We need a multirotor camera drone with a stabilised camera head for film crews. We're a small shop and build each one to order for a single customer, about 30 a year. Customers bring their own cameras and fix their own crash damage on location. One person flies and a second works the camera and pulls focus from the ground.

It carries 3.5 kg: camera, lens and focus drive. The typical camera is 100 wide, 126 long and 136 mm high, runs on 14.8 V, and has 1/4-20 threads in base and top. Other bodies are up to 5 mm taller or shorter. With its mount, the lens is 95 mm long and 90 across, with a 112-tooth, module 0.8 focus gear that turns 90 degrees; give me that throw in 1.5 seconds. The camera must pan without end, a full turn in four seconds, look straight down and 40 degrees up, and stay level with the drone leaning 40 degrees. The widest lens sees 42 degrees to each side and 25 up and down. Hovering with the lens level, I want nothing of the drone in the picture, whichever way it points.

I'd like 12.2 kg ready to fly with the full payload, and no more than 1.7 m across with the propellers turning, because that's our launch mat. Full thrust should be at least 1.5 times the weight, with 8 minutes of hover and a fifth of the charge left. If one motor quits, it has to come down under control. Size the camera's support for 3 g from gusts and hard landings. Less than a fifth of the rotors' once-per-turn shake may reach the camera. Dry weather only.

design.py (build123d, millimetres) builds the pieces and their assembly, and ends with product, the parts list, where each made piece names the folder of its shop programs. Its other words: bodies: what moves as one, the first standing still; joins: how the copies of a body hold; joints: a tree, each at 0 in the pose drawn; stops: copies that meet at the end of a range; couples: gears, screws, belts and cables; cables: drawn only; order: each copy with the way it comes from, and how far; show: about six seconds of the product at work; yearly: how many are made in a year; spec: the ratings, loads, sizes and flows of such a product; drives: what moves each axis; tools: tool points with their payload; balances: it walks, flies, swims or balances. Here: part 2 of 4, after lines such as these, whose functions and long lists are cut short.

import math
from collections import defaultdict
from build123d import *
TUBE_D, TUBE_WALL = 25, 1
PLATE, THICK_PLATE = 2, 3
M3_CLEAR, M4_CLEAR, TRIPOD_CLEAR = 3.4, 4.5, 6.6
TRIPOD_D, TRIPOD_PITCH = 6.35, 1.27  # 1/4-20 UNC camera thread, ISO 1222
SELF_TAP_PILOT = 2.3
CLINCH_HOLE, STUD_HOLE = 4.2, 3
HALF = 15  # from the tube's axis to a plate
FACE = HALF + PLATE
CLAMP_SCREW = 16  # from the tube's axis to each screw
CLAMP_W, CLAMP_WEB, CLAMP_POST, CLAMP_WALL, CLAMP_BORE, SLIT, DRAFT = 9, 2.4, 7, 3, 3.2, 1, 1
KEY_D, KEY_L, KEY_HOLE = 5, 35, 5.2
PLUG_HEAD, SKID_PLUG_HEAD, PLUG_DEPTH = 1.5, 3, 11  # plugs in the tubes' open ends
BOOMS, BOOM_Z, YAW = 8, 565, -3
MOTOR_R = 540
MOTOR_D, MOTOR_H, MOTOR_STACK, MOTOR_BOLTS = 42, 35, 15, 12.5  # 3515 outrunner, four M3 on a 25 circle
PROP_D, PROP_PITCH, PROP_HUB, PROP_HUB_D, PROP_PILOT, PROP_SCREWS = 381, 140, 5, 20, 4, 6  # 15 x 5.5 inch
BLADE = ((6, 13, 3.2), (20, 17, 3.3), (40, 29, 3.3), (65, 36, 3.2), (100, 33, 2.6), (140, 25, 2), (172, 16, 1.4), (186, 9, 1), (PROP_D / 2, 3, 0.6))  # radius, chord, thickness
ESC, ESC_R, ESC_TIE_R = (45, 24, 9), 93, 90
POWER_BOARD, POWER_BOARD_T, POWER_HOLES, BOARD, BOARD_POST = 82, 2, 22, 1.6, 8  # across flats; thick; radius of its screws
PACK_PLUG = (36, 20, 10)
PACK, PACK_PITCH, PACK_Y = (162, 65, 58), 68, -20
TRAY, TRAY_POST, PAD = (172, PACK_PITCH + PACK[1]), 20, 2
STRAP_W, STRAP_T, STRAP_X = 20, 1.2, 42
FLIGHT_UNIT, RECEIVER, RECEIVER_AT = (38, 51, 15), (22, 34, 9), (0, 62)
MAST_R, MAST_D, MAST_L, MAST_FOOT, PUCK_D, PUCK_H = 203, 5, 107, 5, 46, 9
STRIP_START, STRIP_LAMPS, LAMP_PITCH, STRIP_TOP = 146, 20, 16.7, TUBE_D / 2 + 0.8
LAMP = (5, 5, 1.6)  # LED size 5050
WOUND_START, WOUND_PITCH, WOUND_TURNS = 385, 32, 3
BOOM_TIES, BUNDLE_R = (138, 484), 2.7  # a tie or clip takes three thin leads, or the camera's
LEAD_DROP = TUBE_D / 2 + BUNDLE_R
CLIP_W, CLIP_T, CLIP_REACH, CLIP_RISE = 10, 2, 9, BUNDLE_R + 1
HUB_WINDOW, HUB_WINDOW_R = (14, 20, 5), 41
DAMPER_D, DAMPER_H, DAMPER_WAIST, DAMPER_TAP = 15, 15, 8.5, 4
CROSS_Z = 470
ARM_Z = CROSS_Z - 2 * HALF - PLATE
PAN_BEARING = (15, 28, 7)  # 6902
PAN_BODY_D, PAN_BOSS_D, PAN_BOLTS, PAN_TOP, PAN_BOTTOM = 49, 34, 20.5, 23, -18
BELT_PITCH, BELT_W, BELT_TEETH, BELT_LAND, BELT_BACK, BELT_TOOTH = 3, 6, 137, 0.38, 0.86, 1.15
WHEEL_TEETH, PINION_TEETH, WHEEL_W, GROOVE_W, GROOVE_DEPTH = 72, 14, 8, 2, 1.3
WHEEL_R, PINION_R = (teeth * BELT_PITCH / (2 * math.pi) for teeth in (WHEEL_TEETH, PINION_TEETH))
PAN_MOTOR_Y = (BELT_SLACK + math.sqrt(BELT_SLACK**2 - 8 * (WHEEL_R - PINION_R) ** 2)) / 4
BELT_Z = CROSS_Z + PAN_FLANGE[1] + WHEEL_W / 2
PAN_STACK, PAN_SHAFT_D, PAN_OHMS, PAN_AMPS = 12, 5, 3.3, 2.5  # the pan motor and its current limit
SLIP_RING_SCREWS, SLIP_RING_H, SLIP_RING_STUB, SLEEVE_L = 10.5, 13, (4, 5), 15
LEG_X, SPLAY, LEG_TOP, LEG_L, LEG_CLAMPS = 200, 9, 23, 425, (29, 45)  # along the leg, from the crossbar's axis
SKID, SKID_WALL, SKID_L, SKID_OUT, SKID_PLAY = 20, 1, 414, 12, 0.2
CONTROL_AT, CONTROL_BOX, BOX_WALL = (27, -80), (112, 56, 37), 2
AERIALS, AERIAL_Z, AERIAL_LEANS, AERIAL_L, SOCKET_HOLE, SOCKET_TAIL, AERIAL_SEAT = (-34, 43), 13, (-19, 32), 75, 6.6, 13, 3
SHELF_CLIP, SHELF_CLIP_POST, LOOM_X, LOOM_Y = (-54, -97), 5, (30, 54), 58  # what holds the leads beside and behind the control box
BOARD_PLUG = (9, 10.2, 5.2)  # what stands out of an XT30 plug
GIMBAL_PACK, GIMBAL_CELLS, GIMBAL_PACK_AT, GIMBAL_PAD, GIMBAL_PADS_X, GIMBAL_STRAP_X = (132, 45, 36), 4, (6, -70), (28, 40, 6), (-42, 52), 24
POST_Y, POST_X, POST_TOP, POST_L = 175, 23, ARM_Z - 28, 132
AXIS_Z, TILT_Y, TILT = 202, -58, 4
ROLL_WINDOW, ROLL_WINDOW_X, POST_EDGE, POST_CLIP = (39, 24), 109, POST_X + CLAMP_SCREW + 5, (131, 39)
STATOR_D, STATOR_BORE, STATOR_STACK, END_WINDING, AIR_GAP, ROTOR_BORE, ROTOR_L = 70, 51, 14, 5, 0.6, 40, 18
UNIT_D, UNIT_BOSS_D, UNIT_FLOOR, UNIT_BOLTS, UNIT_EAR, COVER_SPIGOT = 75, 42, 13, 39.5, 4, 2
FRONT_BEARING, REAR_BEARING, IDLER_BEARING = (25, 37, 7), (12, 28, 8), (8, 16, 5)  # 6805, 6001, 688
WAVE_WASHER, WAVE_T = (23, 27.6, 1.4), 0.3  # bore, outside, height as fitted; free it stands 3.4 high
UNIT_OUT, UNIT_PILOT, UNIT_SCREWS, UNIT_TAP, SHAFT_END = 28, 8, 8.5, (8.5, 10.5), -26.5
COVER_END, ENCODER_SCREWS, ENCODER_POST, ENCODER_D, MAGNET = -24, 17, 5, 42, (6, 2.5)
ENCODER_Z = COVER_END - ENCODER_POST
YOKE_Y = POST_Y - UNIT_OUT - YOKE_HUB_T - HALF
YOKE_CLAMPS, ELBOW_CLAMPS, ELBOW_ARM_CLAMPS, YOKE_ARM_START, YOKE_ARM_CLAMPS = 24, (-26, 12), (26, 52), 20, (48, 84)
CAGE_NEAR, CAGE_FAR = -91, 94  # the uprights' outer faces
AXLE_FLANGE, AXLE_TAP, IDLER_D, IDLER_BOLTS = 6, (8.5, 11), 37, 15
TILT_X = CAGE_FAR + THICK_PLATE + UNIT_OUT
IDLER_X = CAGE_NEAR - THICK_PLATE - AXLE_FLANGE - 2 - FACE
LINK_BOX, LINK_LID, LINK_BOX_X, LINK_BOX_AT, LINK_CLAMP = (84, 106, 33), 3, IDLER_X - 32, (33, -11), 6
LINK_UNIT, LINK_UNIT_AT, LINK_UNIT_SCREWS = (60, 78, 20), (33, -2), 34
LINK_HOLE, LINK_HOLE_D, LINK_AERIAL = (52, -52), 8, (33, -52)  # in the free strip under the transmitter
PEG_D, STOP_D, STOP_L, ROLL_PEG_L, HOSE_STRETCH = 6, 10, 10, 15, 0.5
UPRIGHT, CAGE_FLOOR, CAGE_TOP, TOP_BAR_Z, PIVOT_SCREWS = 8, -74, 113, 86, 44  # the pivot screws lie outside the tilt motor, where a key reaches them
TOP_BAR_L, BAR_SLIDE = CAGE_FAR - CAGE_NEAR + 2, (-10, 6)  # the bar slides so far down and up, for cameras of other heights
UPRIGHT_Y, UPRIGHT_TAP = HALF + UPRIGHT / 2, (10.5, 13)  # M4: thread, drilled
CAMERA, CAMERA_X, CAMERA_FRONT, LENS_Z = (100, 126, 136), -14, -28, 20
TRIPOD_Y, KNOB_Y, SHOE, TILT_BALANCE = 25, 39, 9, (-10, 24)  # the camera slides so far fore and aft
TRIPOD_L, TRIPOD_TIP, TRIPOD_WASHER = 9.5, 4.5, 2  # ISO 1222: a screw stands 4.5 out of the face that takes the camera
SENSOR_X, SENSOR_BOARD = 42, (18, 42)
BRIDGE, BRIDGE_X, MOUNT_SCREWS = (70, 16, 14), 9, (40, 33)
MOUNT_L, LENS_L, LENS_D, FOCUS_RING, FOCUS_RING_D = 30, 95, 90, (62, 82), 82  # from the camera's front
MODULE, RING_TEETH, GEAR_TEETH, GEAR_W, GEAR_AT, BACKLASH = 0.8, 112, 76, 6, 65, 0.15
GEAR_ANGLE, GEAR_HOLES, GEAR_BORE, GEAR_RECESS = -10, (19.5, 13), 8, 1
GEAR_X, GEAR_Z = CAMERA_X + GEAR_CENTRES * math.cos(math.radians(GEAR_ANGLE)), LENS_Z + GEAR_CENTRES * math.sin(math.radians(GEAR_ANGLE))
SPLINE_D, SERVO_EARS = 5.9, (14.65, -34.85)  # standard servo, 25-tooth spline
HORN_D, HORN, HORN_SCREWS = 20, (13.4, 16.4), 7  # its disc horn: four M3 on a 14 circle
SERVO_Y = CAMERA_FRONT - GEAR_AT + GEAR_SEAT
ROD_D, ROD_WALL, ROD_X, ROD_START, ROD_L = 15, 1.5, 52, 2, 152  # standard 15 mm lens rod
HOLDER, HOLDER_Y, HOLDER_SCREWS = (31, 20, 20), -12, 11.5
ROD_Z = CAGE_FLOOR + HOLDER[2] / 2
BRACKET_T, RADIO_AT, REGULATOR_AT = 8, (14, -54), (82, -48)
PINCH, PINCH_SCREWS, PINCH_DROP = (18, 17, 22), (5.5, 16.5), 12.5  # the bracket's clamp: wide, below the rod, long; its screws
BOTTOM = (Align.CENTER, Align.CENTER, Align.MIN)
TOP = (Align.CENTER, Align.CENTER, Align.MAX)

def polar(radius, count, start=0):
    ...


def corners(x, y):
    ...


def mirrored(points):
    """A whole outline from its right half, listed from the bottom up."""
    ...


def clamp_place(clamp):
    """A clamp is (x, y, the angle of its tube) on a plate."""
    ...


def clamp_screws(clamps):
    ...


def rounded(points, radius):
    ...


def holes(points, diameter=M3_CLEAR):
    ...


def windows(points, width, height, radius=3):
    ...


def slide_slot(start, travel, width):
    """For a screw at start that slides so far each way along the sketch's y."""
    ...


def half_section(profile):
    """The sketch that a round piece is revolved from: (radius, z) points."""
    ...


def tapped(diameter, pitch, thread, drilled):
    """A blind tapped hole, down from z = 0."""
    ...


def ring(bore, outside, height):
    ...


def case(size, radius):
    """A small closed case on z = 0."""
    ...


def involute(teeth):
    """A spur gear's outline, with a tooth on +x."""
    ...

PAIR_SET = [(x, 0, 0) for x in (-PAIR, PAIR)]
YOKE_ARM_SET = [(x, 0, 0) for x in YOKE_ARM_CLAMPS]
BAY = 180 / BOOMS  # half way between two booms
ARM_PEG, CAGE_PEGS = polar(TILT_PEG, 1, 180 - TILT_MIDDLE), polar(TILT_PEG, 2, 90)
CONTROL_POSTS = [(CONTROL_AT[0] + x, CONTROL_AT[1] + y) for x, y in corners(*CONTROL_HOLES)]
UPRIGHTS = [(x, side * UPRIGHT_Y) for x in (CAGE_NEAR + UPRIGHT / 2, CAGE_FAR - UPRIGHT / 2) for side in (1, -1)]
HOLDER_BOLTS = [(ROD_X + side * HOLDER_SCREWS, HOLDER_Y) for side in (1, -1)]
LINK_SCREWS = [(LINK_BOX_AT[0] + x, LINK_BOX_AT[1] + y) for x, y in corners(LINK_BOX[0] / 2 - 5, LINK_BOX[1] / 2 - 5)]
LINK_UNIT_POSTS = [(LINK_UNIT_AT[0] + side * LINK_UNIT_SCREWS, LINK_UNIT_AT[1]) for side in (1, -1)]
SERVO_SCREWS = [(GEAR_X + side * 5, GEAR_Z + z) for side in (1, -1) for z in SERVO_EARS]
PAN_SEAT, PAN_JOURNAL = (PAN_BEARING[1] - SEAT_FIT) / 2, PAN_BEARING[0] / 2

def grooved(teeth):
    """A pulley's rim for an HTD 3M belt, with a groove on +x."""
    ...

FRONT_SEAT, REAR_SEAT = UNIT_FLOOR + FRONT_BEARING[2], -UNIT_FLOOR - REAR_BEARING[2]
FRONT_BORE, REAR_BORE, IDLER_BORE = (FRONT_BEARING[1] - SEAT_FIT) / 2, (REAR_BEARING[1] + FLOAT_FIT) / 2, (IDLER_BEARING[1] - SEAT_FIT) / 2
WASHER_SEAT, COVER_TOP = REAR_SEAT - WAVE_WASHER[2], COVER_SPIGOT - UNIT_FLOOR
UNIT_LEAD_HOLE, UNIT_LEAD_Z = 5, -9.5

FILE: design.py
def make_idler_plate():
    with BuildPart() as plate:
        with BuildSketch():
            with Locations((YOKE_ARM_CLAMPS[1] / 4, 0)):
                SlotCenterToCenter(YOKE_ARM_CLAMPS[1] / 2, 42)
            add(rounded([(0, -21), (YOKE_ARM_CLAMPS[1] + 6, -21), (YOKE_ARM_CLAMPS[1] + 6, 21), (0, 21)], 5))
            holes([(0, 0)], 14)
            holes(clamp_screws(YOKE_ARM_SET) + polar(IDLER_BOLTS, 3, 180))
            windows([(sum(YOKE_ARM_CLAMPS) / 2, 0)], 24, 28, 5)
            windows([(32, 0)], 18, 28, 5)
        extrude(amount=PLATE)
    return plate.part


IDLER_PROFILE = [(7, 8), (12, 8), (12, -HALF), (IDLER_D / 2, -HALF), (IDLER_D / 2, HALF), (IDLER_BORE + 0.3, HALF), (IDLER_BORE, HALF - 0.3),
                 (IDLER_BORE, HALF - IDLER_BEARING[2]), (7, HALF - IDLER_BEARING[2])]
AXLE_SEAT = FACE + 2 + AXLE_FLANGE
AXLE_END = HALF - IDLER_BEARING[2] + 0.2
AXLE_PROFILE = [(0, AXLE_END), (IDLER_BEARING[0] / 2 - 0.4, AXLE_END), (IDLER_BEARING[0] / 2, AXLE_END + 0.4), (IDLER_BEARING[0] / 2, HALF), (5.2, HALF), (5.2, FACE + 2),
                (12, FACE + 2), (12, AXLE_SEAT), (UNIT_PILOT / 2 - 0.05, AXLE_SEAT), (UNIT_PILOT / 2 - 0.05, AXLE_SEAT + 2), (UNIT_PILOT / 2 - 0.55, AXLE_SEAT + 2.5), (0, AXLE_SEAT + 2.5)]


def make_idler_housing():
    with BuildPart() as housing:
        revolve(half_section(IDLER_PROFILE), Axis.Z)
        with PolarLocations(IDLER_BOLTS, 3, 180):
            Hole(M3_CLEAR / 2)
    return housing.part


def make_idler_axle():
    with BuildPart() as axle:
        revolve(half_section(AXLE_PROFILE), Axis.Z)
        with PolarLocations(UNIT_SCREWS, 4, 45):
            Hole(1.5)  # M3
        with Locations(Pos(0, 0, AXLE_END) * Rot(180, 0, 0)):
            add(tapped(4, 0.7, *AXLE_TAP), mode=Mode.SUBTRACT)
    return axle.part


def make_link_box():
    """Its floor lies on z = 0 with the yoke's tube at the origin; a lug on the floor takes the clamp."""
    length, width, height = LINK_BOX
    with BuildPart() as box:
        with BuildSketch(), Locations(LINK_BOX_AT):
            RectangleRounded(length, width, 4)
        extrude(amount=height)
        with BuildSketch(Plane.XY.offset(BOX_WALL)), Locations(LINK_BOX_AT):
            RectangleRounded(length - 2 * BOX_WALL, width - 2 * BOX_WALL, 2)
        extrude(amount=height, mode=Mode.SUBTRACT)
        with Locations(*LINK_SCREWS):
            Cylinder(3.8, height, align=BOTTOM)
        with Locations(*[(x, y, height) for x, y in LINK_SCREWS]):
            Cylinder(SELF_TAP_PILOT / 2, 9, align=TOP, mode=Mode.SUBTRACT)
        with Locations(*[(x, y, BOX_WALL) for x, y in LINK_UNIT_POSTS]):
            Cylinder(3.5, 9, align=BOTTOM)
            Cylinder(SELF_TAP_PILOT / 2, 9, align=BOTTOM, mode=Mode.SUBTRACT)
        with Locations((0, HALF + 2, 0)):
            Box(42, 4, LINK_CLAMP + 4.5, align=TOP)
        with BuildSketch(Plane.YZ.offset(-1.5)):
            Polygon((HALF + 4, 0), (HALF + 4, -LINK_CLAMP - 4.5), (HALF + 20, 0), align=None)
        extrude(amount=3)
        with Locations(*[(side * CLAMP_SCREW, HALF + 2, -LINK_CLAMP) for side in (1, -1)]):
            Cylinder(M3_CLEAR / 2, 4, rotation=(90, 0, 0), mode=Mode.SUBTRACT)
        with Locations(LINK_HOLE):
            Cylinder(LINK_HOLE_D / 2, 3 * BOX_WALL, mode=Mode.SUBTRACT)  # leads
        with Locations(LINK_AERIAL):
            Cylinder(SOCKET_HOLE / 2, 3 * BOX_WALL, mode=Mode.SUBTRACT)
        with Locations((LINK_BOX_AT[0], LINK_BOX_AT[1] - width / 2, height / 2)), GridLocations(8, 0, 7, 1):
            Box(3, 3 * BOX_WALL, 18, mode=Mode.SUBTRACT)  # vents
    return box.part


def make_link_lid():
    with BuildPart() as lid:
        with BuildSketch():
            with Locations(LINK_BOX_AT):
                RectangleRounded(*LINK_BOX[:2], 4)
            holes(LINK_SCREWS)
        extrude(amount=LINK_LID)
        with Locations(LINK_BOX_AT):
            Box(44, 72, LINK_LID + 4, align=BOTTOM)  # raised panel
            Box(40, 68, LINK_LID + 2, align=BOTTOM, mode=Mode.SUBTRACT)
            with GridLocations(0, 8, 1, 7):
                Box(32, 2.5, 30, mode=Mode.SUBTRACT)  # vents
    return lid.part


# ---------------------------------------------------------------- Cage and focus drive
def make_upright():
    with BuildPart() as upright:
        with BuildSketch(Plane.XZ):
            with Locations((0, (CAGE_FLOOR + CAGE_TOP) / 2)):
                Rectangle(UPRIGHT, CAGE_TOP - CAGE_FLOOR)
            for side in (1, -1):
                slide_slot((0, TOP_BAR_Z + side * CLAMP_SCREW), BAR_SLIDE, M3_CLEAR)
        extrude(amount=UPRIGHT / 2, both=True)
        with Locations(*[(0, 0, side * PIVOT_SCREWS) for side in (1, -1)]):
            Cylinder(1.5, UPRIGHT, rotation=(0, 90, 0), mode=Mode.SUBTRACT)  # M3
        with Locations(Pos(0, 0, CAGE_FLOOR) * Rot(180, 0, 0)):
            add(tapped(4, 0.7, *UPRIGHT_TAP), mode=Mode.SUBTRACT)
    return upright.part


def make_pivot_plate():
    with BuildPart() as plate:
        with BuildSketch():
            RectangleRounded(2 * UPRIGHT_Y + 11, 2 * PIVOT_SCREWS + 26, 5)
            holes([(0, 0)], UNIT_PILOT)
            holes(polar(UNIT_SCREWS, 4, 45) + CAGE_PEGS)
            with Locations(*corners(UPRIGHT_Y, PIVOT_SCREWS)):  # slots set the balance in height
                SlotOverall(18, M3_CLEAR, rotation=90, mode=Mode.SUBTRACT)
            windows([(0, side * PIVOT_SCREWS) for side in (1, -1)], 24, 16, 5)
        extrude(amount=THICK_PLATE)
    return plate.part


def make_camera_tray():
    side = UPRIGHT_Y + 6
    with BuildPart() as tray:
        with BuildSketch():
            add(rounded([(CAGE_NEAR - 2, -side), (CAGE_FAR + 2, -side), (CAGE_FAR + 2, side), (CAMERA_X + 45, side), (CAMERA_X + 25, 62), (CAMERA_X - 25, 62), (CAMERA_X - 45, side), (CAGE_NEAR - 2, side)], 4))
            holes(UPRIGHTS, M4_CLEAR)
            holes(HOLDER_BOLTS)
            slide_slot((CAMERA_X, TRIPOD_Y), TILT_BALANCE, TRIPOD_CLEAR)  # it sets the balance fore and aft
            windows([(CAMERA_X - 41, 0)], 50, 28, 6)
            windows([(CAMERA_X + 29, 0)], 30, 28, 6)
            windows([(ROD_X + 6, 8)], 40, 14, 5)
        extrude(amount=THICK_PLATE)
    return tray.part


def make_camera_shoe():
    with BuildPart() as shoe:
        with BuildSketch():
            add(rounded(mirrored([(HALF, -21), (HALF, 20), (8, KNOB_Y + TILT_BALANCE[1] + 8)]), 3))
            holes(clamp_screws(PAIR_SET), 3)  # M3
            slide_slot((0, KNOB_Y), TILT_BALANCE, TRIPOD_CLEAR)
            windows([(0, 0)], 18, 20, 4)
        extrude(amount=SHOE)
    return shoe.part


KNOB_NECK, KNOB_D, KNOB_H, KNOB_THREAD = 36, 32, 6, 7.5
KNOB_FLUTES, FLUTE_D, FLUTE_R = 9, 8, 17.5
KNOB_TIP = -SHOE - TRIPOD_TIP
KNOB_PROFILE = [(0, KNOB_TIP), (TRIPOD_D / 2 - 0.8, KNOB_TIP), (TRIPOD_D / 2, KNOB_TIP + 0.8), (TRIPOD_D / 2, KNOB_TIP + KNOB_THREAD), (2.3, KNOB_TIP + KNOB_THREAD),
                (2.3, KNOB_TIP + KNOB_THREAD + 3), (TRIPOD_D / 2, KNOB_TIP + KNOB_THREAD + 3), (TRIPOD_D / 2, 0), (6, 0), (6, KNOB_NECK), (KNOB_D / 2 - 0.5, KNOB_NECK), (KNOB_D / 2, KNOB_NECK + 0.5),
                (KNOB_D / 2, KNOB_NECK + KNOB_H - 0.5), (KNOB_D / 2 - 0.5, KNOB_NECK + KNOB_H), (0, KNOB_NECK + KNOB_H)]


def make_camera_knob():
    with BuildPart() as knob:
        revolve(half_section(KNOB_PROFILE), Axis.Z)
        with PolarLocations(FLUTE_R, KNOB_FLUTES):
            Hole(FLUTE_D / 2)
    return knob.part


def make_sensor_board():
    with BuildPart() as board:
        with BuildSketch():
            RectangleRounded(*SENSOR_BOARD, 3)
            holes(clamp_screws([(0, 0, 0)]), 3.2)
        extrude(amount=BOARD)
    return board.part


def make_rod_holder():
    with BuildPart() as holder:
        Box(*HOLDER)
        Cylinder(ROD_D / 2, HOLDER[1], rotation=(90, 0, 0), mode=Mode.SUBTRACT)
        with GridLocations(2 * HOLDER_SCREWS, 0, 2, 1):
            Hole(M3_CLEAR / 2)
        Box(HOLDER[0], HOLDER[1], SLIT, align=(Align.MIN, Align.CENTER, Align.CENTER), mode=Mode.SUBTRACT)
    return holder.part


def make_lens_rod():
    with BuildPart() as rod:
        with BuildSketch(Plane.YZ):
            Circle(ROD_D / 2)
            Circle(ROD_D / 2 - ROD_WALL, mode=Mode.SUBTRACT)
        extrude(amount=ROD_L)
    return rod.part


def make_focus_bracket():
    """Drawn as seen from the front, about the tilt axis; its front face lies on z = 0."""
    width, drop, length = PINCH
    with BuildPart() as bracket:
        with BuildSketch():
            add(rounded([(RADIO_AT[0] - 16, RADIO_AT[1] - 10), (ROD_X, RADIO_AT[1] - 10), (ROD_X + width / 2, ROD_Z + 2), (REGULATOR_AT[0] + 8, ROD_Z + 6), (REGULATOR_AT[0] + 8, REGULATOR_AT[1] + 10),
                         (GEAR_X + 14, GEAR_Z - 36), (GEAR_X + 14, GEAR_Z + 20), (GEAR_X - 14, GEAR_Z + 20), (GEAR_X - 14, RADIO_AT[1] + 10), (RADIO_AT[0] - 16, RADIO_AT[1] + 10)], 2))
            windows([(GEAR_X, GEAR_Z + sum(SERVO_EARS) / 2)], 20.6, 41, 0.5)
            holes(SERVO_SCREWS, SELF_TAP_PILOT)
        extrude(amount=-BRACKET_T)
        with BuildSketch(), Locations((ROD_X, ROD_Z)):
            Circle(ROD_D / 2 + 4)
            RectangleRounded(width, drop, 1.5, align=(Align.CENTER, Align.MAX))
        extrude(amount=-length)
        with Locations((ROD_X, ROD_Z)):
            Cylinder(ROD_D / 2, length, align=TOP, mode=Mode.SUBTRACT)
            Box(SLIT + 0.5, drop, length, align=(Align.CENTER, Align.MAX, Align.MAX), mode=Mode.SUBTRACT)
        with Locations(*[(ROD_X, ROD_Z - PINCH_DROP, -z) for z in PINCH_SCREWS]):
            Cylinder(M3_CLEAR / 2, width, rotation=(0, 90, 0), mode=Mode.SUBTRACT)
    return bracket.part


def make_focus_gear():
    with BuildPart() as gear:
        extrude(involute(GEAR_TEETH), amount=GEAR_W)
        Cylinder(HORN_D / 2 + 0.05, GEAR_RECESS, align=BOTTOM, mode=Mode.SUBTRACT)  # centres it on the servo's horn
        Hole(GEAR_BORE / 2)
        with PolarLocations(HORN_SCREWS, 4):
            Hole(M3_CLEAR / 2)
        with PolarLocations(GEAR_HOLES[0], 5):
            Hole(GEAR_HOLES[1] / 2)
    return gear.part


# ---------------------------------------------------------------- Bought units
def outrunner_base(stack):
    with BuildPart() as base:
        revolve(half_section([(2.6, 0), (17, 0), (MOTOR_D / 2 - 0.5, 3.5), (MOTOR_D / 2 - 0.5, 5.5), (7, 5.5), (7, stack + 11), (2.6, stack + 11)]), Axis.Z)
        with PolarLocations(MOTOR_D / 2 - 4, 4):
            Box(9, 9, 12, mode=Mode.SUBTRACT)  # air and leads, between four arms
        with PolarLocations(MOTOR_BOLTS, 4, 45):
            Hole(1.5)
    return base.part


def outrunner_stator(stack):
    with BuildPart() as stator:
        revolve(half_section([(7, 6.5), (16, 6.5), (16, 8.5), (17.5, 8.5), (17.5, stack + 8.5), (16, stack + 8.5), (16, stack + 10.5), (7, stack + 10.5)]), Axis.Z)
        with PolarLocations(14.5, 12):
            Box(9, 1.4, 4 * stack, mode=Mode.SUBTRACT)  # twelve coils
    return stator.part


def make_motor_base():
    return outrunner_base(MOTOR_STACK)


def make_motor_stator():
    return outrunner_stator(MOTOR_STACK)


def make_motor_bell():
    rim, top = MOTOR_D / 2, MOTOR_STACK + 11.5
    with BuildPart() as bell:
        revolve(half_section([(0, 0.5), (2.5, 0.5), (2.5, top), (9, top), (9, top + 4.5), (17.8, top + 0.5), (17.8, 6.5), (rim, 6.5), (rim, top), (rim - 1.5, top + 2), (PROP_HUB_D / 2, MOTOR_H - 1),
                              (PROP_HUB_D / 2, MOTOR_H), (PROP_PILOT / 2, MOTOR_H), (PROP_PILOT / 2, MOTOR_H + 4), (0, MOTOR_H + 4)]), Axis.Z)
        with Locations((0, 0, top)), PolarLocations(14.2, 6):
            Cylinder(3.2, 10, align=BOTTOM, mode=Mode.SUBTRACT)  # air
        with Locations((0, 0, MOTOR_H)), PolarLocations(PROP_SCREWS, 2, 90):
            Cylinder(1.5, 6.5, align=TOP, mode=Mode.SUBTRACT)
    return bell.part


def make_pan_motor_base():
    return outrunner_base(PAN_STACK)


def make_pan_motor_stator():
    return outrunner_stator(PAN_STACK)


PINION_FOOT = BELT_Z - 11.5


def make_pan_motor_bell():
    rim, top, end = MOTOR_D / 2, PAN_STACK + 11.5, CROSS_Z + HALF - PINION_FOOT - 16.5
    with BuildPart() as bell:
        revolve(half_section([(0, end), (PAN_SHAFT_D / 2, end), (PAN_SHAFT_D / 2, top), (17.8, top), (17.8, 6.5), (rim, 6.5), (rim, top + 1), (rim - 1.5, top + 2.5), (0, top + 2.5)]), Axis.Z)
        with Locations((PAN_SHAFT_D / 2 + 0.5, 0, end)):
            Box(2, PAN_SHAFT_D, 17, align=BOTTOM, mode=Mode.SUBTRACT)  # flat for the set screw
    return bell.part


def blade_section(radius, chord, thickness):
    angle = min(math.degrees(math.atan(PROP_PITCH / (2 * math.pi * radius))), 0.5 * (radius - BLADE[0][0]), 19)
    place = Pos(radius, 0, PROP_HUB / 2) * Rot(angle, 0, 0)
    back = [(0.5, 0), (0.4, 0.42), (0.15, 0.65), (-0.2, 0.45), (-0.5, 0)]
    face = [(-0.5, 0), (-0.2, -0.2), (0.15, -0.35), (0.4, -0.28), (0.5, 0)]
    return Wire([Edge.make_spline([(place * Pos(0, u * chord, v * thickness)).position for u, v in side], parameters=[0.0, 0.14, 0.38, 0.7, 1.0] if side is back else [0.0, 0.3, 0.62, 0.86, 1.0]) for side in (back, face)])


def make_left_propeller():
    """It turns anticlockwise, seen from above."""
    blade = Solid.make_loft([blade_section(*row) for row in BLADE])
    with BuildPart() as prop:
        Cylinder(PROP_HUB_D / 2, PROP_HUB, align=BOTTOM)
        with PolarLocations(0, 2):
            add(blade)
        Cylinder(PROP_PILOT / 2 + 0.02, 3 * PROP_HUB, mode=Mode.SUBTRACT)
        with PolarLocations(PROP_SCREWS, 2, 90):
            Cylinder(1.6, 3 * PROP_HUB, mode=Mode.SUBTRACT)
    return prop.part


def make_right_propeller():
    return mirror(make_left_propeller(), Plane.XZ)


def make_speed_controller():
    return case(ESC, 2)


def band(width, height, radius, thickness, breadth):
    """A closed strap about x, round a bundle of width x height."""
    with BuildPart() as strap:
        with BuildSketch(Plane.YZ):
            RectangleRounded(width + 2 * thickness, height + 2 * thickness, radius + thickness)
            RectangleRounded(width, height, radius, mode=Mode.SUBTRACT)
        extrude(amount=breadth / 2, both=True)
    return strap.part


def make_controller_tie():
    with BuildPart() as tie:
        add(band(ESC[1], ESC[2] + PLATE, 0.05, 1, 3.6))
        with Locations((0, 0, (ESC[2] + PLATE) / 2 + 1)):
            Box(6, 6, 3.5, align=BOTTOM)
    return tie.part


def make_tube_tie():
    with BuildPart() as tie:
        with BuildSketch(Plane.YZ):
            for grow, mode in ((1, Mode.ADD), (0, Mode.SUBTRACT)):
                big, small = TUBE_D / 2 + grow, BUNDLE_R + grow
                sine = (big - small) / LEAD_DROP
                cosine = math.sqrt(1 - sine**2)
                Circle(big, mode=mode)
                with Locations((0, -LEAD_DROP)):
                    Circle(small, mode=mode)
                Polygon(*mirrored([(small * cosine, -LEAD_DROP - small * sine), (big * cosine, -big * sine)]), align=None, mode=mode)
        extrude(amount=1.25, both=True)
        with Locations((0, 0, TUBE_D / 2 + 0.5)):
            Box(4.7, 5, 3.6, align=BOTTOM)
    return tie.part


def flat_tie(width):
    """Round a strip of plate on z = 0 and the leads that lie under it; these run along x."""
    with BuildPart() as tie:
        with Locations((0, 0, (PLATE - BUNDLE_R) / 2)):
            add(band(width, PLATE + BUNDLE_R, 0.05, 1, 2.5))
        with Locations((0, 0, -BUNDLE_R - 1)):
            Box(4.7, 5, 3.1, align=TOP)
    return tie.part


def make_loom_tie():
    return flat_tie(LOOM_X[1] - LOOM_X[0])


POST_STRIP = (POST_X + ROLL_WINDOW[1] / 2, POST_EDGE)


def make_post_tie():
    return flat_tie(POST_STRIP[1] - POST_STRIP[0] + 1)


def make_cable_clip():
    """Its screw stands at the origin; the lead runs along y."""
    with BuildPart() as clip:
        with Locations((-4, 0)):
            Box(CLIP_REACH + 4, CLIP_W, CLIP_T, align=(Align.MIN, Align.CENTER, Align.MIN))
        with Locations((CLIP_REACH, 0, CLIP_RISE)):
            Cylinder(CLIP_RISE - 0.02, CLIP_W, rotation=(90, 0, 0))
            Cylinder(BUNDLE_R, CLIP_W, rotation=(90, 0, 0), mode=Mode.SUBTRACT)
        Hole(M3_CLEAR / 2)
    return clip.part


def grommet(hole, bore, wall):
    """Its flange lies on z = 0, its shank is a little tight in the wall below."""
    with BuildPart() as bush:
        revolve(half_section([(bore / 2, -wall), (hole / 2 + 0.04, -wall), (hole / 2 + 0.04, 0), (hole / 2 + 1.3, 0), (hole / 2 + 1.3, 1), (bore / 2, 1)]), Axis.Z)
    return bush.part


def make_motor_grommet():
    return grommet(UNIT_LEAD_HOLE, 3, 2.4)


def make_box_grommet():
    return grommet(LINK_HOLE_D, 5.5, BOX_WALL)


def make_edge_grommet():
    """A length of edging laid round a window of the hub."""
    width, height, radius = HUB_WINDOW
    with BuildPart() as edging:
        for grow, length in ((1.2, 0.8), (0, -PLATE)):
            with BuildSketch():
                RectangleRounded(width + 2 * grow, height + 2 * grow, radius + grow)
                RectangleRounded(width - 1.6, height - 1.6, radius - 0.8, mode=Mode.SUBTRACT)
            extrude(amount=length)
    return edging.part


def make_tube_plug():
    inside = TUBE_D / 2 - TUBE_WALL + 0.04
    with BuildPart() as plug:  # its ribs are drawn as one face
        revolve(half_section([(0, 0), (inside - 1.5, 0), (inside - 1.5, -PLUG_DEPTH), (inside - 0.6, -PLUG_DEPTH), (inside, 1 - PLUG_DEPTH), (inside, 0), (TUBE_D / 2, 0),
                              (TUBE_D / 2, 0.5), (TUBE_D / 2 - 1, PLUG_HEAD), (0, PLUG_HEAD)]), Axis.Z)
    return plug.part


def make_skid_plug():
    inside = SKID - 2 * SKID_WALL + 0.08
    with BuildPart() as plug:
        Box(SKID, SKID, SKID_PLUG_HEAD, align=BOTTOM)
        chamfer(plug.edges().group_by(Axis.Z)[-1], 1)
        Box(inside, inside, PLUG_DEPTH, align=TOP)
        Box(inside - 3, inside - 3, PLUG_DEPTH, align=TOP, mode=Mode.SUBTRACT)
    return plug.part


def make_spring_pin():
    with BuildPart() as pin:  # as fitted
        Cylinder(KEY_D / 2, KEY_L)
        chamfer(pin.edges().filter_by(GeomType.CIRCLE), 0.5)
        Hole(KEY_D / 2 - 1)
        Box(KEY_D, 0.4, KEY_L, align=(Align.MIN, Align.CENTER, Align.CENTER), mode=Mode.SUBTRACT)
    return pin.part


def make_red_light_strip():
    length = STRIP_LAMPS * LAMP_PITCH
    with BuildPart() as strip:
        Box(length, 8, STRIP_TOP, align=(Align.MIN, Align.CENTER, Align.MIN))
        Cylinder(TUBE_D / 2, 2 * length, rotation=(0, 90, 0), mode=Mode.SUBTRACT)
    return strip.part


def make_lamp():
    with BuildPart() as lamp:
        Box(*LAMP, align=BOTTOM)
    return lamp.part


def make_wound_light_strip():
    """Three turns round a boom, with a lamp on each side of every turn."""
    # The helix is drawn as slanted rings on a spine
    with BuildPart() as strip:
        with Locations(*[((k + 0.5) * WOUND_PITCH, 0, 0) for k in range(WOUND_TURNS)]):
            Box(8, 2 * TUBE_D, 2 * TUBE_D, rotation=(0, 20, 0))
        with Locations((WOUND_TURNS * WOUND_PITCH / 2, 0, TUBE_D / 2)):
            Box((WOUND_TURNS - 0.7) * WOUND_PITCH + 10, 3, 4)
        Cylinder(TUBE_D / 2 + 0.7, 4 * WOUND_TURNS * WOUND_PITCH, rotation=(0, 90, 0), mode=Mode.INTERSECT)
        with Locations(*[((k + 0.5) * WOUND_PITCH, 0, 0) for k in range(WOUND_TURNS)]):
            Box(5, 2 * (STRIP_TOP + LAMP[2]), 5)
        Cylinder(TUBE_D / 2, 4 * WOUND_TURNS * WOUND_PITCH, rotation=(0, 90, 0), mode=Mode.SUBTRACT)
    return strip.part


def pack(size, radius):
    with BuildPart() as cells:
        Box(*size, align=BOTTOM)
        fillet(cells.edges(), radius)
    return cells.part


PACK_END = 3

def make_flight_pack():
    with BuildPart() as cells:
        add(pack(PACK, 9))
        with Locations((PACK[0] / 2, 0, 0), (-PACK[0] / 2, 0, 0)):
            Box(2 * PACK_END, PACK[1], PACK[2], align=BOTTOM, mode=Mode.SUBTRACT)
    return cells.part


def make_pack_end():
    with BuildPart() as end:
        with BuildSketch():
            RectangleRounded(PACK[1] - 5, PACK[2] - 5, 11)
        extrude(amount=PACK_END)
        chamfer(end.edges().group_by(Axis.Z)[-1], 1.5)
    return end.part


STRAP_LOOP = (TRAY[1], PLATE + PAD + PACK[2])


def make_pack_strap():
    return band(*STRAP_LOOP, 0.05, STRAP_T, STRAP_W)


def make_tailed_pack_strap():
    top = STRAP_LOOP[1] / 2 + STRAP_T
    with BuildPart() as strap:
        for x, y, rise, twist in ((0, 35, -0.2, 0), (0, 20, 0.6, 0), (2, -10, 5, -20), (14, -42, 9, -50), (42, -68, 11, -75)):
            with BuildSketch(Plane.XZ.offset(-y)), Locations((x, top + rise)):
                Rectangle(STRAP_W - 0.4, STRAP_T, rotation=twist)
        loft(ruled=True)
        add(make_pack_strap())
    return strap.part


def plug_pair(length, width, height):
    """A mated pair of plugs, along x about the origin."""
    with BuildPart() as pair:
        with BuildSketch(Plane.YZ):
            RectangleRounded(width, height, 0.3 * height)
        extrude(amount=length / 2, both=True)
        with GridLocations(length / 8, 0, 7, 1), Locations((0, 0, height / 2), (0, 0, -height / 2)):
            Box(1.2, width, 1, mode=Mode.SUBTRACT)  # grip
    return pair.part


def make_pack_plug():
    return plug_pair(*PACK_PLUG)


def make_gimbal_plug():
    return plug_pair(24, 16, 8)


def make_board_plug():
    with BuildPart() as plug:
        with BuildSketch(Plane.YZ):
            RectangleRounded(*BOARD_PLUG[1:], 1.5)
        extrude(amount=-BOARD_PLUG[0])
    return plug.part


def make_balance_plug(ways):
    width = 2.5 * ways + 0.5
    with BuildPart() as housing:
        Box(8, width, 4.5)
        with Locations((0, 0, 2.25)), GridLocations(0, width - 4, 1, 2):
            Box(8, 1.2, 1.6)  # keys
    return housing.part


def make_gimbal_pack():
    length, width, height = GIMBAL_PACK
    with BuildPart() as cells:
        add(pack(GIMBAL_PACK, 7))
        with Locations(*[(0, side * width / 2, height * k / GIMBAL_CELLS) for side in (1, -1) for k in range(1, GIMBAL_CELLS)]):
            Box(length - 16, 0.8, 0.8, rotation=(45, 0, 0), mode=Mode.SUBTRACT)  # seams between the cells
    return cells.part


def make_gimbal_strap():
    """It goes round pack and shelf and through its buckle."""
    width, height = GIMBAL_PACK[1], GIMBAL_PACK[2] + GIMBAL_PAD[2] + PLATE
    with BuildPart() as strap:  # the 100 that lie back on it, hook to loop, are left out
        add(band(width, height, 0.05, STRAP_T, STRAP_W))
        with BuildSketch(Plane.XZ.offset(-width / 2 - 1)), Locations((0, 4)):  # the buckle
            RectangleRounded(STRAP_W + 5, 9, 2)
            Rectangle(STRAP_W + 1, 5, mode=Mode.SUBTRACT)
        extrude(amount=-1.4)
    return strap.part


def make_flight_controller():
    return case(FLIGHT_UNIT, 2)


def make_receiver():
    return case(RECEIVER, 1.5)


def make_satellite_puck():
    with BuildPart() as puck:
        with BuildSketch(Plane.XZ):
            with BuildLine():
                Polyline((0, PUCK_H), (0, 0), (PUCK_D / 2 - 6, 0), (PUCK_D / 2, 2.5), (PUCK_D / 2, 4.5))
                TangentArc((0, PUCK_H), (PUCK_D / 2, 4.5), tangent=(1, 0))
            make_face()
        revolve(axis=Axis.Z)
    return puck.part


def make_damper():
    rim, cap = DAMPER_D / 2, 2
    with BuildPart() as damper:
        with BuildSketch(Plane.XZ):
            with BuildLine():
                Polyline((rim, cap), (rim, 0), (0, 0), (0, DAMPER_H), (rim, DAMPER_H), (rim, DAMPER_H - cap))
                ThreePointArc((rim, DAMPER_H - cap), (DAMPER_WAIST / 2, DAMPER_H / 2), (rim, cap))
            make_face()
        revolve(axis=Axis.Z)
        with Locations((0, 0, 0), (0, 0, DAMPER_H)):
            Cylinder(2, 2 * DAMPER_TAP, mode=Mode.SUBTRACT)
    return damper.part


BELT_LEAN = math.asin((WHEEL_R - PINION_R) / PAN_MOTOR_Y)
BELT_RUN = PAN_MOTOR_Y * math.cos(BELT_LEAN)
BELT_WRAP = WHEEL_R * (math.pi / 2 + BELT_LEAN)
BELT_PHASE = math.radians((YAW - BAY) % (360 / WHEEL_TEETH)) * WHEEL_R


def on_belt(along, out):
    """The point that lies so far along the pitch line, anticlockwise from the front of the large pulley, and so far outside it."""
    along = (along + BELT_TEETH * BELT_PITCH / 2) % (BELT_TEETH * BELT_PITCH) - BELT_TEETH * BELT_PITCH / 2
    side, s = math.copysign(1, along), abs(along)
    if s < BELT_WRAP:
        return side * (WHEEL_R + out) * math.sin(s / WHEEL_R), -(WHEEL_R + out) * math.cos(s / WHEEL_R)
    if s < BELT_WRAP + BELT_RUN:
        run = s - BELT_WRAP
        return side * ((WHEEL_R + out) * math.cos(BELT_LEAN) - run * math.sin(BELT_LEAN)), (WHEEL_R + out) * math.sin(BELT_LEAN) + run * math.cos(BELT_LEAN)
    angle = BELT_LEAN + (s - BELT_WRAP - BELT_RUN) / PINION_R
    return side * (PINION_R + out) * math.cos(angle), PAN_MOTOR_Y + (PINION_R + out) * math.sin(angle)


def make_pan_belt():
    tooth = [(-0.85, -BELT_LAND + 0.03), (-0.45, -BELT_LAND - BELT_TOOTH), (0.45, -BELT_LAND - BELT_TOOTH), (0.85, -BELT_LAND + 0.03)]
    with BuildPart() as belt:
        with BuildSketch():
            with BuildLine():
                for side in (1, -1):
                    Line(on_belt(side * BELT_WRAP, BELT_BACK), on_belt(side * (BELT_WRAP + BELT_RUN), BELT_BACK))
                ThreePointArc(*[on_belt(s, BELT_BACK) for s in (-BELT_WRAP, 0, BELT_WRAP)])
                ThreePointArc(*[on_belt(s, BELT_BACK) for s in (BELT_WRAP + BELT_RUN, BELT_TEETH * BELT_PITCH / 2, -BELT_WRAP - BELT_RUN)])
            make_face()
            Polygon(*[on_belt(BELT_PHASE + k * BELT_PITCH + s, out) for k in range(BELT_TEETH) for s, out in tooth], align=None, mode=Mode.SUBTRACT)
        extrude(amount=BELT_W / 2, both=True)
    return belt.part


def make_pan_pinion():
    with BuildPart() as pinion:
        Cylinder(7.5, 8, align=BOTTOM)
        with BuildSketch(Plane.XY.offset(8)):
            add(grooved(PINION_TEETH))
        extrude(amount=7)
        with Locations((0, 0, 15)):
            Cylinder(7.5, 1, align=BOTTOM)
        Hole(PAN_SHAFT_D / 2)
        with Locations((5, 0, 3.5)):
            Cylinder(1.5, 6, rotation=(0, 90, 0), mode=Mode.SUBTRACT)
    return pinion.part


def make_pan_nut():
    with BuildPart() as nut:
        revolve(half_section([(PAN_JOURNAL, 0), (9.5, 0), (12.5, 1.2), (12.5, 5), (PAN_JOURNAL, 5)]), Axis.Z)
        with PolarLocations(12.5, 4):
            Box(4, 4, 12, mode=Mode.SUBTRACT)
    return nut.part


def make_slip_ring_body():
    with BuildPart() as body:
        revolve(half_section([(0, 0), (14, 0), (14, 4), (6.25, 4), (6.25, SLIP_RING_H), (3.05, SLIP_RING_H), (3.05, 4), (0, 4)]), Axis.Z)
        with PolarLocations(SLIP_RING_SCREWS, 2):
            Hole(1.6)
    return body.part


def make_slip_ring_rotor():
    stub, top = SLIP_RING_STUB[0] / 2, SLIP_RING_H + SLIP_RING_STUB[1]
    with BuildPart() as rotor:
        revolve(half_section([(0, 4.1), (3, 4.1), (3, SLIP_RING_H), (stub, SLIP_RING_H), (stub, top), (0, top)]), Axis.Z)
    return rotor.part


def soft_sleeve(peg, outside, length):
    """Hose that is stretched over its peg, and a little tight in a bore."""
    return ring(peg - HOSE_STRETCH, outside + 0.06, length)


def make_wave_washer():
    bore, outside, height = WAVE_WASHER
    wave, turns = (height - WAVE_T) / 2, [math.radians(10 * k) for k in range(36)]
    edges = [Edge.make_spline([(d / 2 * math.cos(a), d / 2 * math.sin(a), wave + wave * math.cos(3 * a)) for a in turns], periodic=True) for d in (bore, outside)]
    with BuildPart() as washer:
        extrude(Face.make_surface_from_curves(*edges), amount=WAVE_T, dir=(0, 0, 1))
    return washer.part


def make_stator_stack():
    with BuildPart() as stack:
        Cylinder(STATOR_D / 2, STATOR_STACK)
        Hole(STATOR_BORE / 2)
        with PolarLocations(STATOR_BORE / 2, 18):
            Box(2.4, 1.2, STATOR_STACK, mode=Mode.SUBTRACT)
    return stack.part


def make_stator_winding():
    outer, inner = STATOR_D / 2 - 2, STATOR_BORE / 2 + 1.3
    with BuildPart() as coils:
        revolve(half_section([(inner, 0), (outer, 0), (outer, END_WINDING - 1.5), (outer - 1.5, END_WINDING), (inner + 1.5, END_WINDING), (inner, END_WINDING - 1.5)]), Axis.Z)
        with Locations((0, 0, END_WINDING)), PolarLocations((outer + inner) / 2, 18):
            Box(outer - inner + 2, 1, 1.5 * END_WINDING, mode=Mode.SUBTRACT)
    return coils.part


def make_magnet_rotor():
    with BuildPart() as rotor:
        Cylinder(STATOR_BORE / 2 - AIR_GAP, ROTOR_L)
        Hole(ROTOR_BORE / 2)
        with PolarLocations(STATOR_BORE / 2 - AIR_GAP, 20):
            Box(5, 0.5, ROTOR_L, mode=Mode.SUBTRACT)
    return rotor.part


def inner_ring(bearing):
    bore, outside, width = bearing
    return ring(bore, bore + 0.32 * (outside - bore), width)


def outer_ring(bearing):
    bore, outside, width = bearing
    with BuildPart() as outer:
        add(ring(bore + 0.32 * (outside - bore) + 0.4, outside, width))
        chamfer(outer.edges().filter_by(GeomType.CIRCLE).group_by(SortBy.RADIUS)[-1], 0.3)
    return outer.part


def make_video_link():
    with BuildPart() as unit:
        with Locations((0, 0, -9)):
            add(case(LINK_UNIT, 2))
        with BuildSketch():
            SlotCenterToCenter(2 * LINK_UNIT_SCREWS, 8)
            holes(polar(LINK_UNIT_SCREWS, 2))
        extrude(amount=2)
    return unit.part


def make_aerial_socket():
    with BuildPart() as socket:
        revolve(half_section([(0, -SOCKET_TAIL), (2, -SOCKET_TAIL), (2, -BOX_WALL - 2), (4.6, -BOX_WALL - 2), (4.6, -BOX_WALL), (TRIPOD_D / 2, -BOX_WALL), (TRIPOD_D / 2, 8), (0, 8)]), Axis.Z)
    return socket.part


def make_aerial_nut():
    with BuildPart() as nut:
        with BuildSketch():
            RegularPolygon(4, 6, major_radius=False)
            holes([(0, 0)], TRIPOD_D)
        extrude(amount=2)
    return nut.part


def make_clover_aerial():
    """An angled SMA plug on z = 0; the stiff lead runs along x to three wire lobes."""
    with BuildPart() as aerial:
        with BuildSketch():
            RegularPolygon(4, 6, major_radius=False)
        extrude(amount=8)
        Cylinder(3.2, 16, align=BOTTOM)
        Cylinder(TRIPOD_D / 2, 5.5, align=BOTTOM, mode=Mode.SUBTRACT)
        with Locations(Pos(0, 0, 13) * Rot(0, 90, 0)):
            Cylinder(1.1, AERIAL_L, align=BOTTOM)
            with Locations((0, 0, AERIAL_L)):
                Cylinder(2, 10, align=TOP)
            with Locations((0, 0, AERIAL_L - 2)), PolarLocations(8, 3), Locations(Rot(45, 0, 0)):
                Torus(7.2, 0.4)
    return aerial.part


def make_stub_aerial():
    with BuildPart() as aerial:
        Cylinder(4.75, 28, align=BOTTOM)
        fillet(aerial.edges().group_by(Axis.Z)[-1], 3)
        Cylinder(TRIPOD_D / 2, 5.5, align=BOTTOM, mode=Mode.SUBTRACT)
    return aerial.part


def make_camera_body():
    """The lens looks along +z from the front face; y is up, from the lens's axis."""
    width, length, height = CAMERA
    floor = CAGE_FLOOR - LENS_Z
    with BuildPart() as camera:
        with Locations((0, floor + height / 2)):
            Box(width, height, length, align=TOP)
        chamfer(camera.edges(), 3)
        for side in (1, -1):
            with Locations(*[(side * width / 2, floor + 26, -z) for z in (32, 58, 84)]):
                Box(6, 14, 11, rotation=(15, 0, 0), mode=Mode.SUBTRACT)  # cooling vents
            with Locations(*[(side * width / 2, floor + height - 16, -z) for z in (18, 42)]):
                Box(5, 32, 10, mode=Mode.SUBTRACT)
            with Locations(*[(side * width / 2, floor + height / 2, -z) for z in (68, 100)]):
                Box(3, height, 3, mode=Mode.SUBTRACT)  # seams between the modules
        with Locations((-width / 2, floor + 50, -88)):
            Cylinder(5, 5, rotation=(0, 90, 0))  # record button
        with Locations((0, floor + 30)), GridLocations(0, 6, 1, 3):
            Box(46, 3, 6, mode=Mode.SUBTRACT)  # air intake
        with Locations(*corners(*MOUNT_SCREWS)):  # heads of the lens mount's screws
            Cylinder(3, 4)
            Cylinder(1.5, 2, align=BOTTOM, mode=Mode.SUBTRACT)
        with Locations((-36, floor + 28)):
            Cylinder(9, 8)
            Cylinder(6, 8, align=BOTTOM, mode=Mode.SUBTRACT)  # socket
        with Locations((0, floor + 4, CAMERA_FRONT - TRIPOD_Y), (0, floor + height - 4, CAMERA_FRONT - KNOB_Y)):
            Cylinder(TRIPOD_D / 2, 8, rotation=(90, 0, 0), mode=Mode.SUBTRACT)
    return camera.part


def make_camera_bridge():
    """The bare bar across the foot of the camera's front, in the camera's frame."""
    width, height, depth = BRIDGE
    with BuildPart() as bridge:
        with BuildSketch(), Locations((BRIDGE_X, CAGE_FLOOR - LENS_Z + 3)):
            RectangleRounded(width, height, 2, align=(Align.CENTER, Align.MIN))
            RectangleRounded(width / 2, height / 2, 1, mode=Mode.SUBTRACT)
        extrude(amount=depth)
    return bridge.part


def make_lens_mount():
    with BuildPart() as mount:
        revolve(half_section([(27, 0), (41, 0), (41, 4), (38, 5), (38, 12), (40, 12), (40, MOUNT_L - 2), (38, MOUNT_L), (27, MOUNT_L)]), Axis.Z)
        with Locations((0, 0, 20)), PolarLocations(40, 12):
            Box(1.6, 5, 14, mode=Mode.SUBTRACT)  # grip of the locking ring
    return mount.part


def make_lens_barrel():
    start, end = FOCUS_RING
    with BuildPart() as lens:
        revolve(half_section([(0, MOUNT_L - 10), (27, MOUNT_L - 10), (27, MOUNT_L), (38, MOUNT_L), (38, 35), (40.5, 36), (40.5, 54), (39, 55), (39, start - 0.2), (36.9, start - 0.2), (36.9, end + 0.2),
                              (43, end + 0.2), (LENS_D / 2, end + 3), (LENS_D / 2, LENS_L), (42, LENS_L), (40, LENS_L - 5), (31, LENS_L - 11), (0, LENS_L - 11)]), Axis.Z)
        with Locations((0, 0, 45)), PolarLocations(40.5, 36):
            Box(1.4, 2, 15, mode=Mode.SUBTRACT)  # ribs of the zoom ring
    return lens.part


def make_lens_glass():
    with BuildPart() as glass:
        with BuildSketch(Plane.XZ):
            with BuildLine():
                Polyline((0, 6), (0, 0), (30, 0), (30, 1))
                TangentArc((0, 6), (30, 1), tangent=(1, 0))
            make_face()
        revolve(axis=Axis.Z)
    return glass.part


def make_focus_ring():
    with BuildPart() as focus:
        Cylinder(FOCUS_RING_D / 2, FOCUS_RING[1] - FOCUS_RING[0], align=BOTTOM)
        extrude(Pos(0, 0, GEAR_AT - FOCUS_RING[0]) * involute(RING_TEETH), amount=GEAR_W)  # standard 0.8 module lens gear
        Hole(37)
    return focus.part


def make_servo_case():
    with BuildPart() as servo:
        with Locations((0, sum(SERVO_EARS) / 2, -26.7)):
            Box(20, 40.4, 36.7, align=BOTTOM)
        with BuildSketch():
            with Locations((0, sum(SERVO_EARS) / 2)):
                RectangleRounded(18, 55.5, 1.5)
            holes([(side * 5, y) for side in (1, -1) for y in SERVO_EARS])
        extrude(amount=2.5)
        Cylinder(6.5, 11.6, align=BOTTOM)
        with Locations((0, 0, 5)):
            Cylinder(SPLINE_D / 2 + 0.05, 10, align=BOTTOM, mode=Mode.SUBTRACT)
    return servo.part


def make_servo_output():
    """The spline with the disc horn and the horn's screw, as sold."""
    with BuildPart() as output:
        revolve(half_section([(0, 5.1), (SPLINE_D / 2, 5.1), (SPLINE_D / 2, HORN[0] - 1.5), (4.5, HORN[0] - 1.5), (4.5, HORN[0]), (HORN_D / 2, HORN[0]), (HORN_D / 2, HORN[1]),
                              (2.75, HORN[1]), (2.4, HORN[1] + 1.6), (0, HORN[1] + 1.6)]), Axis.Z)
        with PolarLocations(HORN_SCREWS, 4):
            Hole(1.5)
    return output.part


def make_focus_radio():
    with BuildPart() as radio:
        add(case((34, 40, 18), 3))
        with Locations((0, -32, 9)):
            Cylinder(3, 26, rotation=(90, 0, 0))
        for angle in (35, 125, 215, 305):  # clover aerial
            with Locations(Pos(0, -40, 9) * Rot(0, angle, 0) * Pos(15.5, 0, 0)):
                Torus(13.5, 1.5)
    return radio.part


def make_focus_regulator():
    return case((28, 36, 18), 3)


def screw(diameter, length, head):
    """A headed screw with a hexagon socket; head is the profile from its rim to its top."""
    with BuildPart() as bolt:
        revolve(half_section([(0, -length), (0.38 * diameter, -length), (diameter / 2, 0.12 * diameter - length), (diameter / 2, 0), *head, (0, head[-1][1])]), Axis.Z)
        with BuildSketch(Plane.XY.offset(head[-1][1])):
            RegularPolygon(0.62 * head[-1][0] if head[-1][0] > 0.7 * diameter else diameter / 3, 6)
        extrude(amount=-0.55 * head[-1][1], mode=Mode.SUBTRACT)
    return bolt.part


def make_cap_screw(diameter, length):
    head = {3: 5.5, 4: 7, TRIPOD_D: 9.5}[diameter] / 2
    return screw(diameter, length, [(head, 0), (head, 0.9 * diameter), (head - 0.08 * diameter, diameter)])


def make_button_screw(diameter, length):
    return screw(diameter, length, [(0.95 * diameter, 0), (0.95 * diameter, 0.1 * diameter), (0.75 * diameter, 0.35 * diameter), (0.4 * diameter, 0.55 * diameter)])


def make_tapping_screw():
    with BuildPart() as bolt:
        revolve(half_section([(0, -9.5), (0.3, -9.5), (1.45, -7.2), (1.45, 0), (2.75, 0), (2.75, 1.4), (1.8, 2.4), (0, 2.4)]), Axis.Z)
        with Locations((0, 0, 2.4)), PolarLocations(0, 2, 0, 180):
            Box(2.8, 0.6, 2.4, mode=Mode.SUBTRACT)
    return bolt.part


def make_set_screw():
    with BuildPart() as grub:
        Cylinder(1.5, 5, align=TOP)
        with BuildSketch():
            RegularPolygon(0.75, 6, major_radius=False)
        extrude(amount=-1.6, mode=Mode.SUBTRACT)
    return grub.part


def make_standoff(length):
    with BuildPart() as standoff:
        with BuildSketch():
            RegularPolygon(2.75, 6, major_radius=False)
            holes([(0, 0)], 3)
        extrude(amount=length)
    return standoff.part


def make_lock_nut():
    with BuildPart() as nut:
        add(make_standoff(2.4))
        add(ring(3, 5, 4))
    return nut.part


def make_clinch_stud():
    with BuildPart() as stud:  # its head lies flush in the plate
        Cylinder(STUD_HOLE / 2, 10, align=BOTTOM)
        chamfer(stud.edges().group_by(Axis.Z)[-1], 0.35)
    return stud.part


def make_encoder_magnet():
    with BuildPart() as magnet:
        Cylinder(MAGNET[0] / 2, MAGNET[1], align=BOTTOM)
    return magnet.part


# ---------------------------------------------------------------- Where each copy stands, in the order of assembly
# Every screw in metal that has no lock nut goes in with medium threadlocker
PLACES, BODIES, JOINS, ORDER = defaultdict(list), defaultdict(list), [], []
UP, DOWN, FLIP = (0, 0, 1), (0, 0, -1), Rot(180, 0, 0)
AIRFRAME, PAN, YOKE, CAGE = "airframe", "pan link", "yoke", "cage"


def frame(origin, x, z):
    return Plane(origin, x_dir=x, z_dir=z).location


def point(place, *local):
    return list((place * Pos(*local)).position)


def way(place, local):
    return [round(a - b, 9) for a, b in zip(point(place, *local), point(place, 0, 0, 0))]


def at(place, points, z=0, turn=Location()):
    return [place * Pos(x, y, z) * turn for x, y in points]


def copy_of(piece, body, place):
    PLACES[piece].append(place)
    BODIES[body].append(f"{piece}-{len(PLACES[piece])}")
    return BODIES[body][-1]


def step(steps, names, come=UP, travel=60, **how):
    straight = {} if "path" in how or "in_place" in how else {"from": list(come), "travel": travel}
    steps.append({"put": names, **straight, **how})
    return names


def put(steps, piece, body, places, come=UP, travel=60, **how):
    return step(steps, [copy_of(piece, body, place) for place in places], come, travel, **how)


def drive_in(steps, piece, body, places, travel=45):
    """Screws and nuts come along their own axes."""
    return put(steps, piece, body, places, way(places[0], UP), travel)


def group(steps, name):
    steps.append({"group": name, "steps": []})
    return steps[-1]["steps"]


def join(kind, names, others):
    JOINS.extend([a, b, kind] for a, b in zip(names, others * (len(names) // len(others))))


def clamped_tube(steps, piece, body, place, clamps, keys=(), plugs=()):
    """A tube with its keys driven in and its clamps' halves laid on, built aside; plugs lists how far along it the plugged ends lie."""
    name = copy_of(piece, body, place)
    aside = group(steps, f"{name} with clamps")
    step(aside, [name])
    for x, angle in keys:
        join("press", drive_in(aside, "Spring pin", body, [place * Pos(x, 0) * Rot(angle, 0, 0)]), [name])
    for x in plugs:
        join("press", drive_in(aside, "Tube plug", body, [place * Pos(x, 0) * Rot(0, 90 if x else -90, 0)], 20), [name])
    by_side = defaultdict(list)
    for half in clamps + [clamp * FLIP for clamp in clamps]:
        by_side[tuple(way(half, UP))].append(half)
    for halves in by_side.values():
        join("clamp", drive_in(aside, "Tube clamp", body, halves, 25), [name])
    return f"@{name} with clamps"


def clamps_at(places, clamps):
    return [place * clamp_place(clamp) for place in places for clamp in clamps]


def bolt(steps, body, places, points, side=1, head=FACE, nut=FACE, piece="Cap screw M3x40"):
    """Through screws with their heads on that side, and a lock nut on each."""
    turn = Location() if side > 0 else FLIP
    drive_in(steps, piece, body, [p for place in places for p in at(place, points, side * head, turn)], 55)
    if nut:
        drive_in(steps, "Lock nut M3", body, [p for place in places for p in at(place, points, -side * nut, turn * FLIP)], 12)


def plates(steps, piece, body, places, side, thickness=PLATE, **how):
    return put(steps, piece, body, [p * Pos(0, 0, HALF if side > 0 else -HALF - thickness) for p in places], way(places[0], (0, 0, side)), 40, **how)


def bearing(steps, size, outer_body, inner_body, place, come, seat=None):
    outer, inner = copy_of(f"Bearing {size} outer", outer_body, place), copy_of(f"Bearing {size} inner", inner_body, place)
    step(steps, [outer, inner], come, 50)
    if seat:
        join("press", [outer], seat)
    return [outer], [inner]


def stop_peg(steps, body, place, length):
    """A threaded spacer that stands on this place, with a rubber sleeve at its end."""
    peg = drive_in(steps, f"Threaded spacer {length}", body, [place], 20)
    sleeve = drive_in(steps, "Stop sleeve", body, [place * Pos(0, 0, length - STOP_L)], 20)
    join("press", sleeve, peg)
    return sleeve[0]


def output_plate(steps, piece, body, place, peg, length):
    """The plate on a motor unit's output side, with the stud that carries the joint's stop."""
    plate = plates(steps, piece, body, [place], 1)
    join("press", put(steps, "Clinch stud", body, [place * Pos(*peg, HALF)], way(place, DOWN), 20), plate)
    return plate, stop_peg(steps, body, place * Pos(*peg, FACE), length)


def motor_unit(steps, name, place, fixed, moving):
    """Housing, bonded stator, bearings, shaft with rotor and encoder magnet; then the wave washer that preloads the bearings, and the cover."""
    unit, rear = group(steps, name), way(place, DOWN)
    housing = put(unit, "Motor housing", fixed, [place])
    _, front_ring = bearing(unit, 6805, fixed, moving, place * Pos(0, 0, UNIT_FLOOR), rear, housing)
    stator = [copy_of("Stator stack", fixed, place)] + [copy_of("Stator winding", fixed, place * turn * Pos(0, 0, STATOR_STACK / 2)) for turn in (Location(), FLIP)]
    rotor = copy_of("Magnet rotor", moving, place)
    shaft = put(unit, "Motor shaft", moving, [place], rear)
    step(unit, stator + [rotor], rear)
    _, rear_ring = bearing(unit, 6001, fixed, moving, place * Pos(0, 0, REAR_SEAT), rear)  # its outer ring floats in the cover
    magnet = put(unit, "Encoder magnet", moving, [place * Pos(0, 0, SHAFT_END)], rear)
    join("press", front_ring + rear_ring, shaft)
    join("press", drive_in(unit, "Motor grommet", fixed, [place * Pos(UNIT_D / 2, 0, UNIT_LEAD_Z) * Rot(0, 90, 0)], 10), housing)
    join("glue", stator[:1], housing)
    join("glue", [rotor] + magnet, shaft)
    step(steps, [f"@{name}"], rear)
    put(steps, "Wave washer", fixed, [place * Pos(0, 0, WASHER_SEAT)], rear, 20)
    put(steps, "Motor cover", fixed, [place], rear)
    return stator[0], rotor


def aerial_sockets(steps, body, places, **how):
    """SMA sockets go through their wall from inside."""
    put(steps, "Aerial socket", body, places, **how)
    drive_in(steps, "Aerial nut", body, places)


def encoder(steps, place, body):
    rear, screws = way(place, DOWN), polar(ENCODER_SCREWS, 2, 90)
    put(steps, "Spacer 5", body, at(place, screws, ENCODER_Z), rear, 20)
    put(steps, "Encoder board", body, [place * Pos(0, 0, ENCODER_Z - BOARD)], rear, 20)
    put(steps, "Encoder cap", body, [place * Pos(0, 0, ENCODER_Z - BOARD)], rear, 20)
    drive_in(steps, "Button screw M3x16", body, at(place, screws, ENCODER_Z - BOARD - BOX_WALL, FLIP), 25)


AIR = Pos(0, 0, BOOM_Z) * Rot(0, 0, YAW)
BOOM_FRAMES = [AIR * Rot(0, 0, 360 * k / BOOMS - 90) for k in range(BOOMS)]
MOUNTS = [boom * Pos(MOTOR_R, 0) for boom in BOOM_FRAMES]
BAYS = [boom * Rot(0, 0, BAY) for boom in BOOM_FRAMES]
ISOLATOR = Rot(0, 0, YAW - BAY)
CROSS, ARM = Pos(0, 0, CROSS_Z), Pos(0, 0, ARM_Z)
CORNERS = [frame((side * LEG_X, 0, CROSS_Z), (side, 0, 0), (0, -side, 0)) for side in (1, -1)]
LEGS = [Rot(0, 0, angle) * Pos(LEG_X, 0, CROSS_Z) * Rot(0, -SPLAY, 0) for angle in (0, 180)]
POST_HEAD = frame((0, POST_Y, ARM_Z), (-1, 0, 0), (0, 1, 0))
ROLL = frame((0, POST_Y, AXIS_Z), UP, (0, -1, 0))
YOKE_HUB = frame((0, YOKE_Y, AXIS_Z), (1, 0, 0), (0, -1, 0))
ELBOWS = [frame((x, YOKE_Y, AXIS_Z), (side, 0, 0), (0, 0, -side)) for x, side in ((TILT_X, 1), (IDLER_X, -1))]
TILT_UNIT = frame((TILT_X, TILT_Y, AXIS_Z), (0, 1, 0), (-1, 0, 0))
IDLER = frame((IDLER_X, TILT_Y, AXIS_Z), (0, 1, 0), (1, 0, 0))
LINK = frame((LINK_BOX_X, YOKE_Y, AXIS_Z), (0, -1, 0), (-1, 0, 0))
TILTED = Pos(0, TILT_Y, AXIS_Z) * Rot(TILT, 0, 0)
FRONTAL = TILTED * Rot(90, 0, 0)  # x across, y up, z forward
LENS = FRONTAL * Pos(CAMERA_X, LENS_Z, -CAMERA_FRONT)
SERVO = FRONTAL * Pos(GEAR_X, GEAR_Z, -SERVO_Y)
FORWARD, CAGE_UP, CAGE_DOWN = way(FRONTAL, UP), way(TILTED, UP), way(TILTED, DOWN)
ROTORS = [f"rotor {k + 1}" for k in range(BOOMS)]
BODIES[AIRFRAME] = []

# Pan hub with the crossbar
pan_housing = put(ORDER, "Pan housing", PAN, [CROSS])
pan_rings = [bearing(ORDER, 6902, PAN, AIRFRAME, CROSS * Pos(0, 0, z), come, pan_housing)[1][0] for z, come in ((PAN_TOP - PAN_BEARING[2], UP), (PAN_BOTTOM, DOWN))]
shelf = group(ORDER, "shelf")
middle_plate = plates(shelf, "Pan middle plate", PAN, [CROSS], -1)
join("press", put(shelf, "Clinch standoff", PAN, at(CROSS, CONTROL_POSTS, -FACE), DOWN), middle_plate)
step(ORDER, ["@shelf"], DOWN)
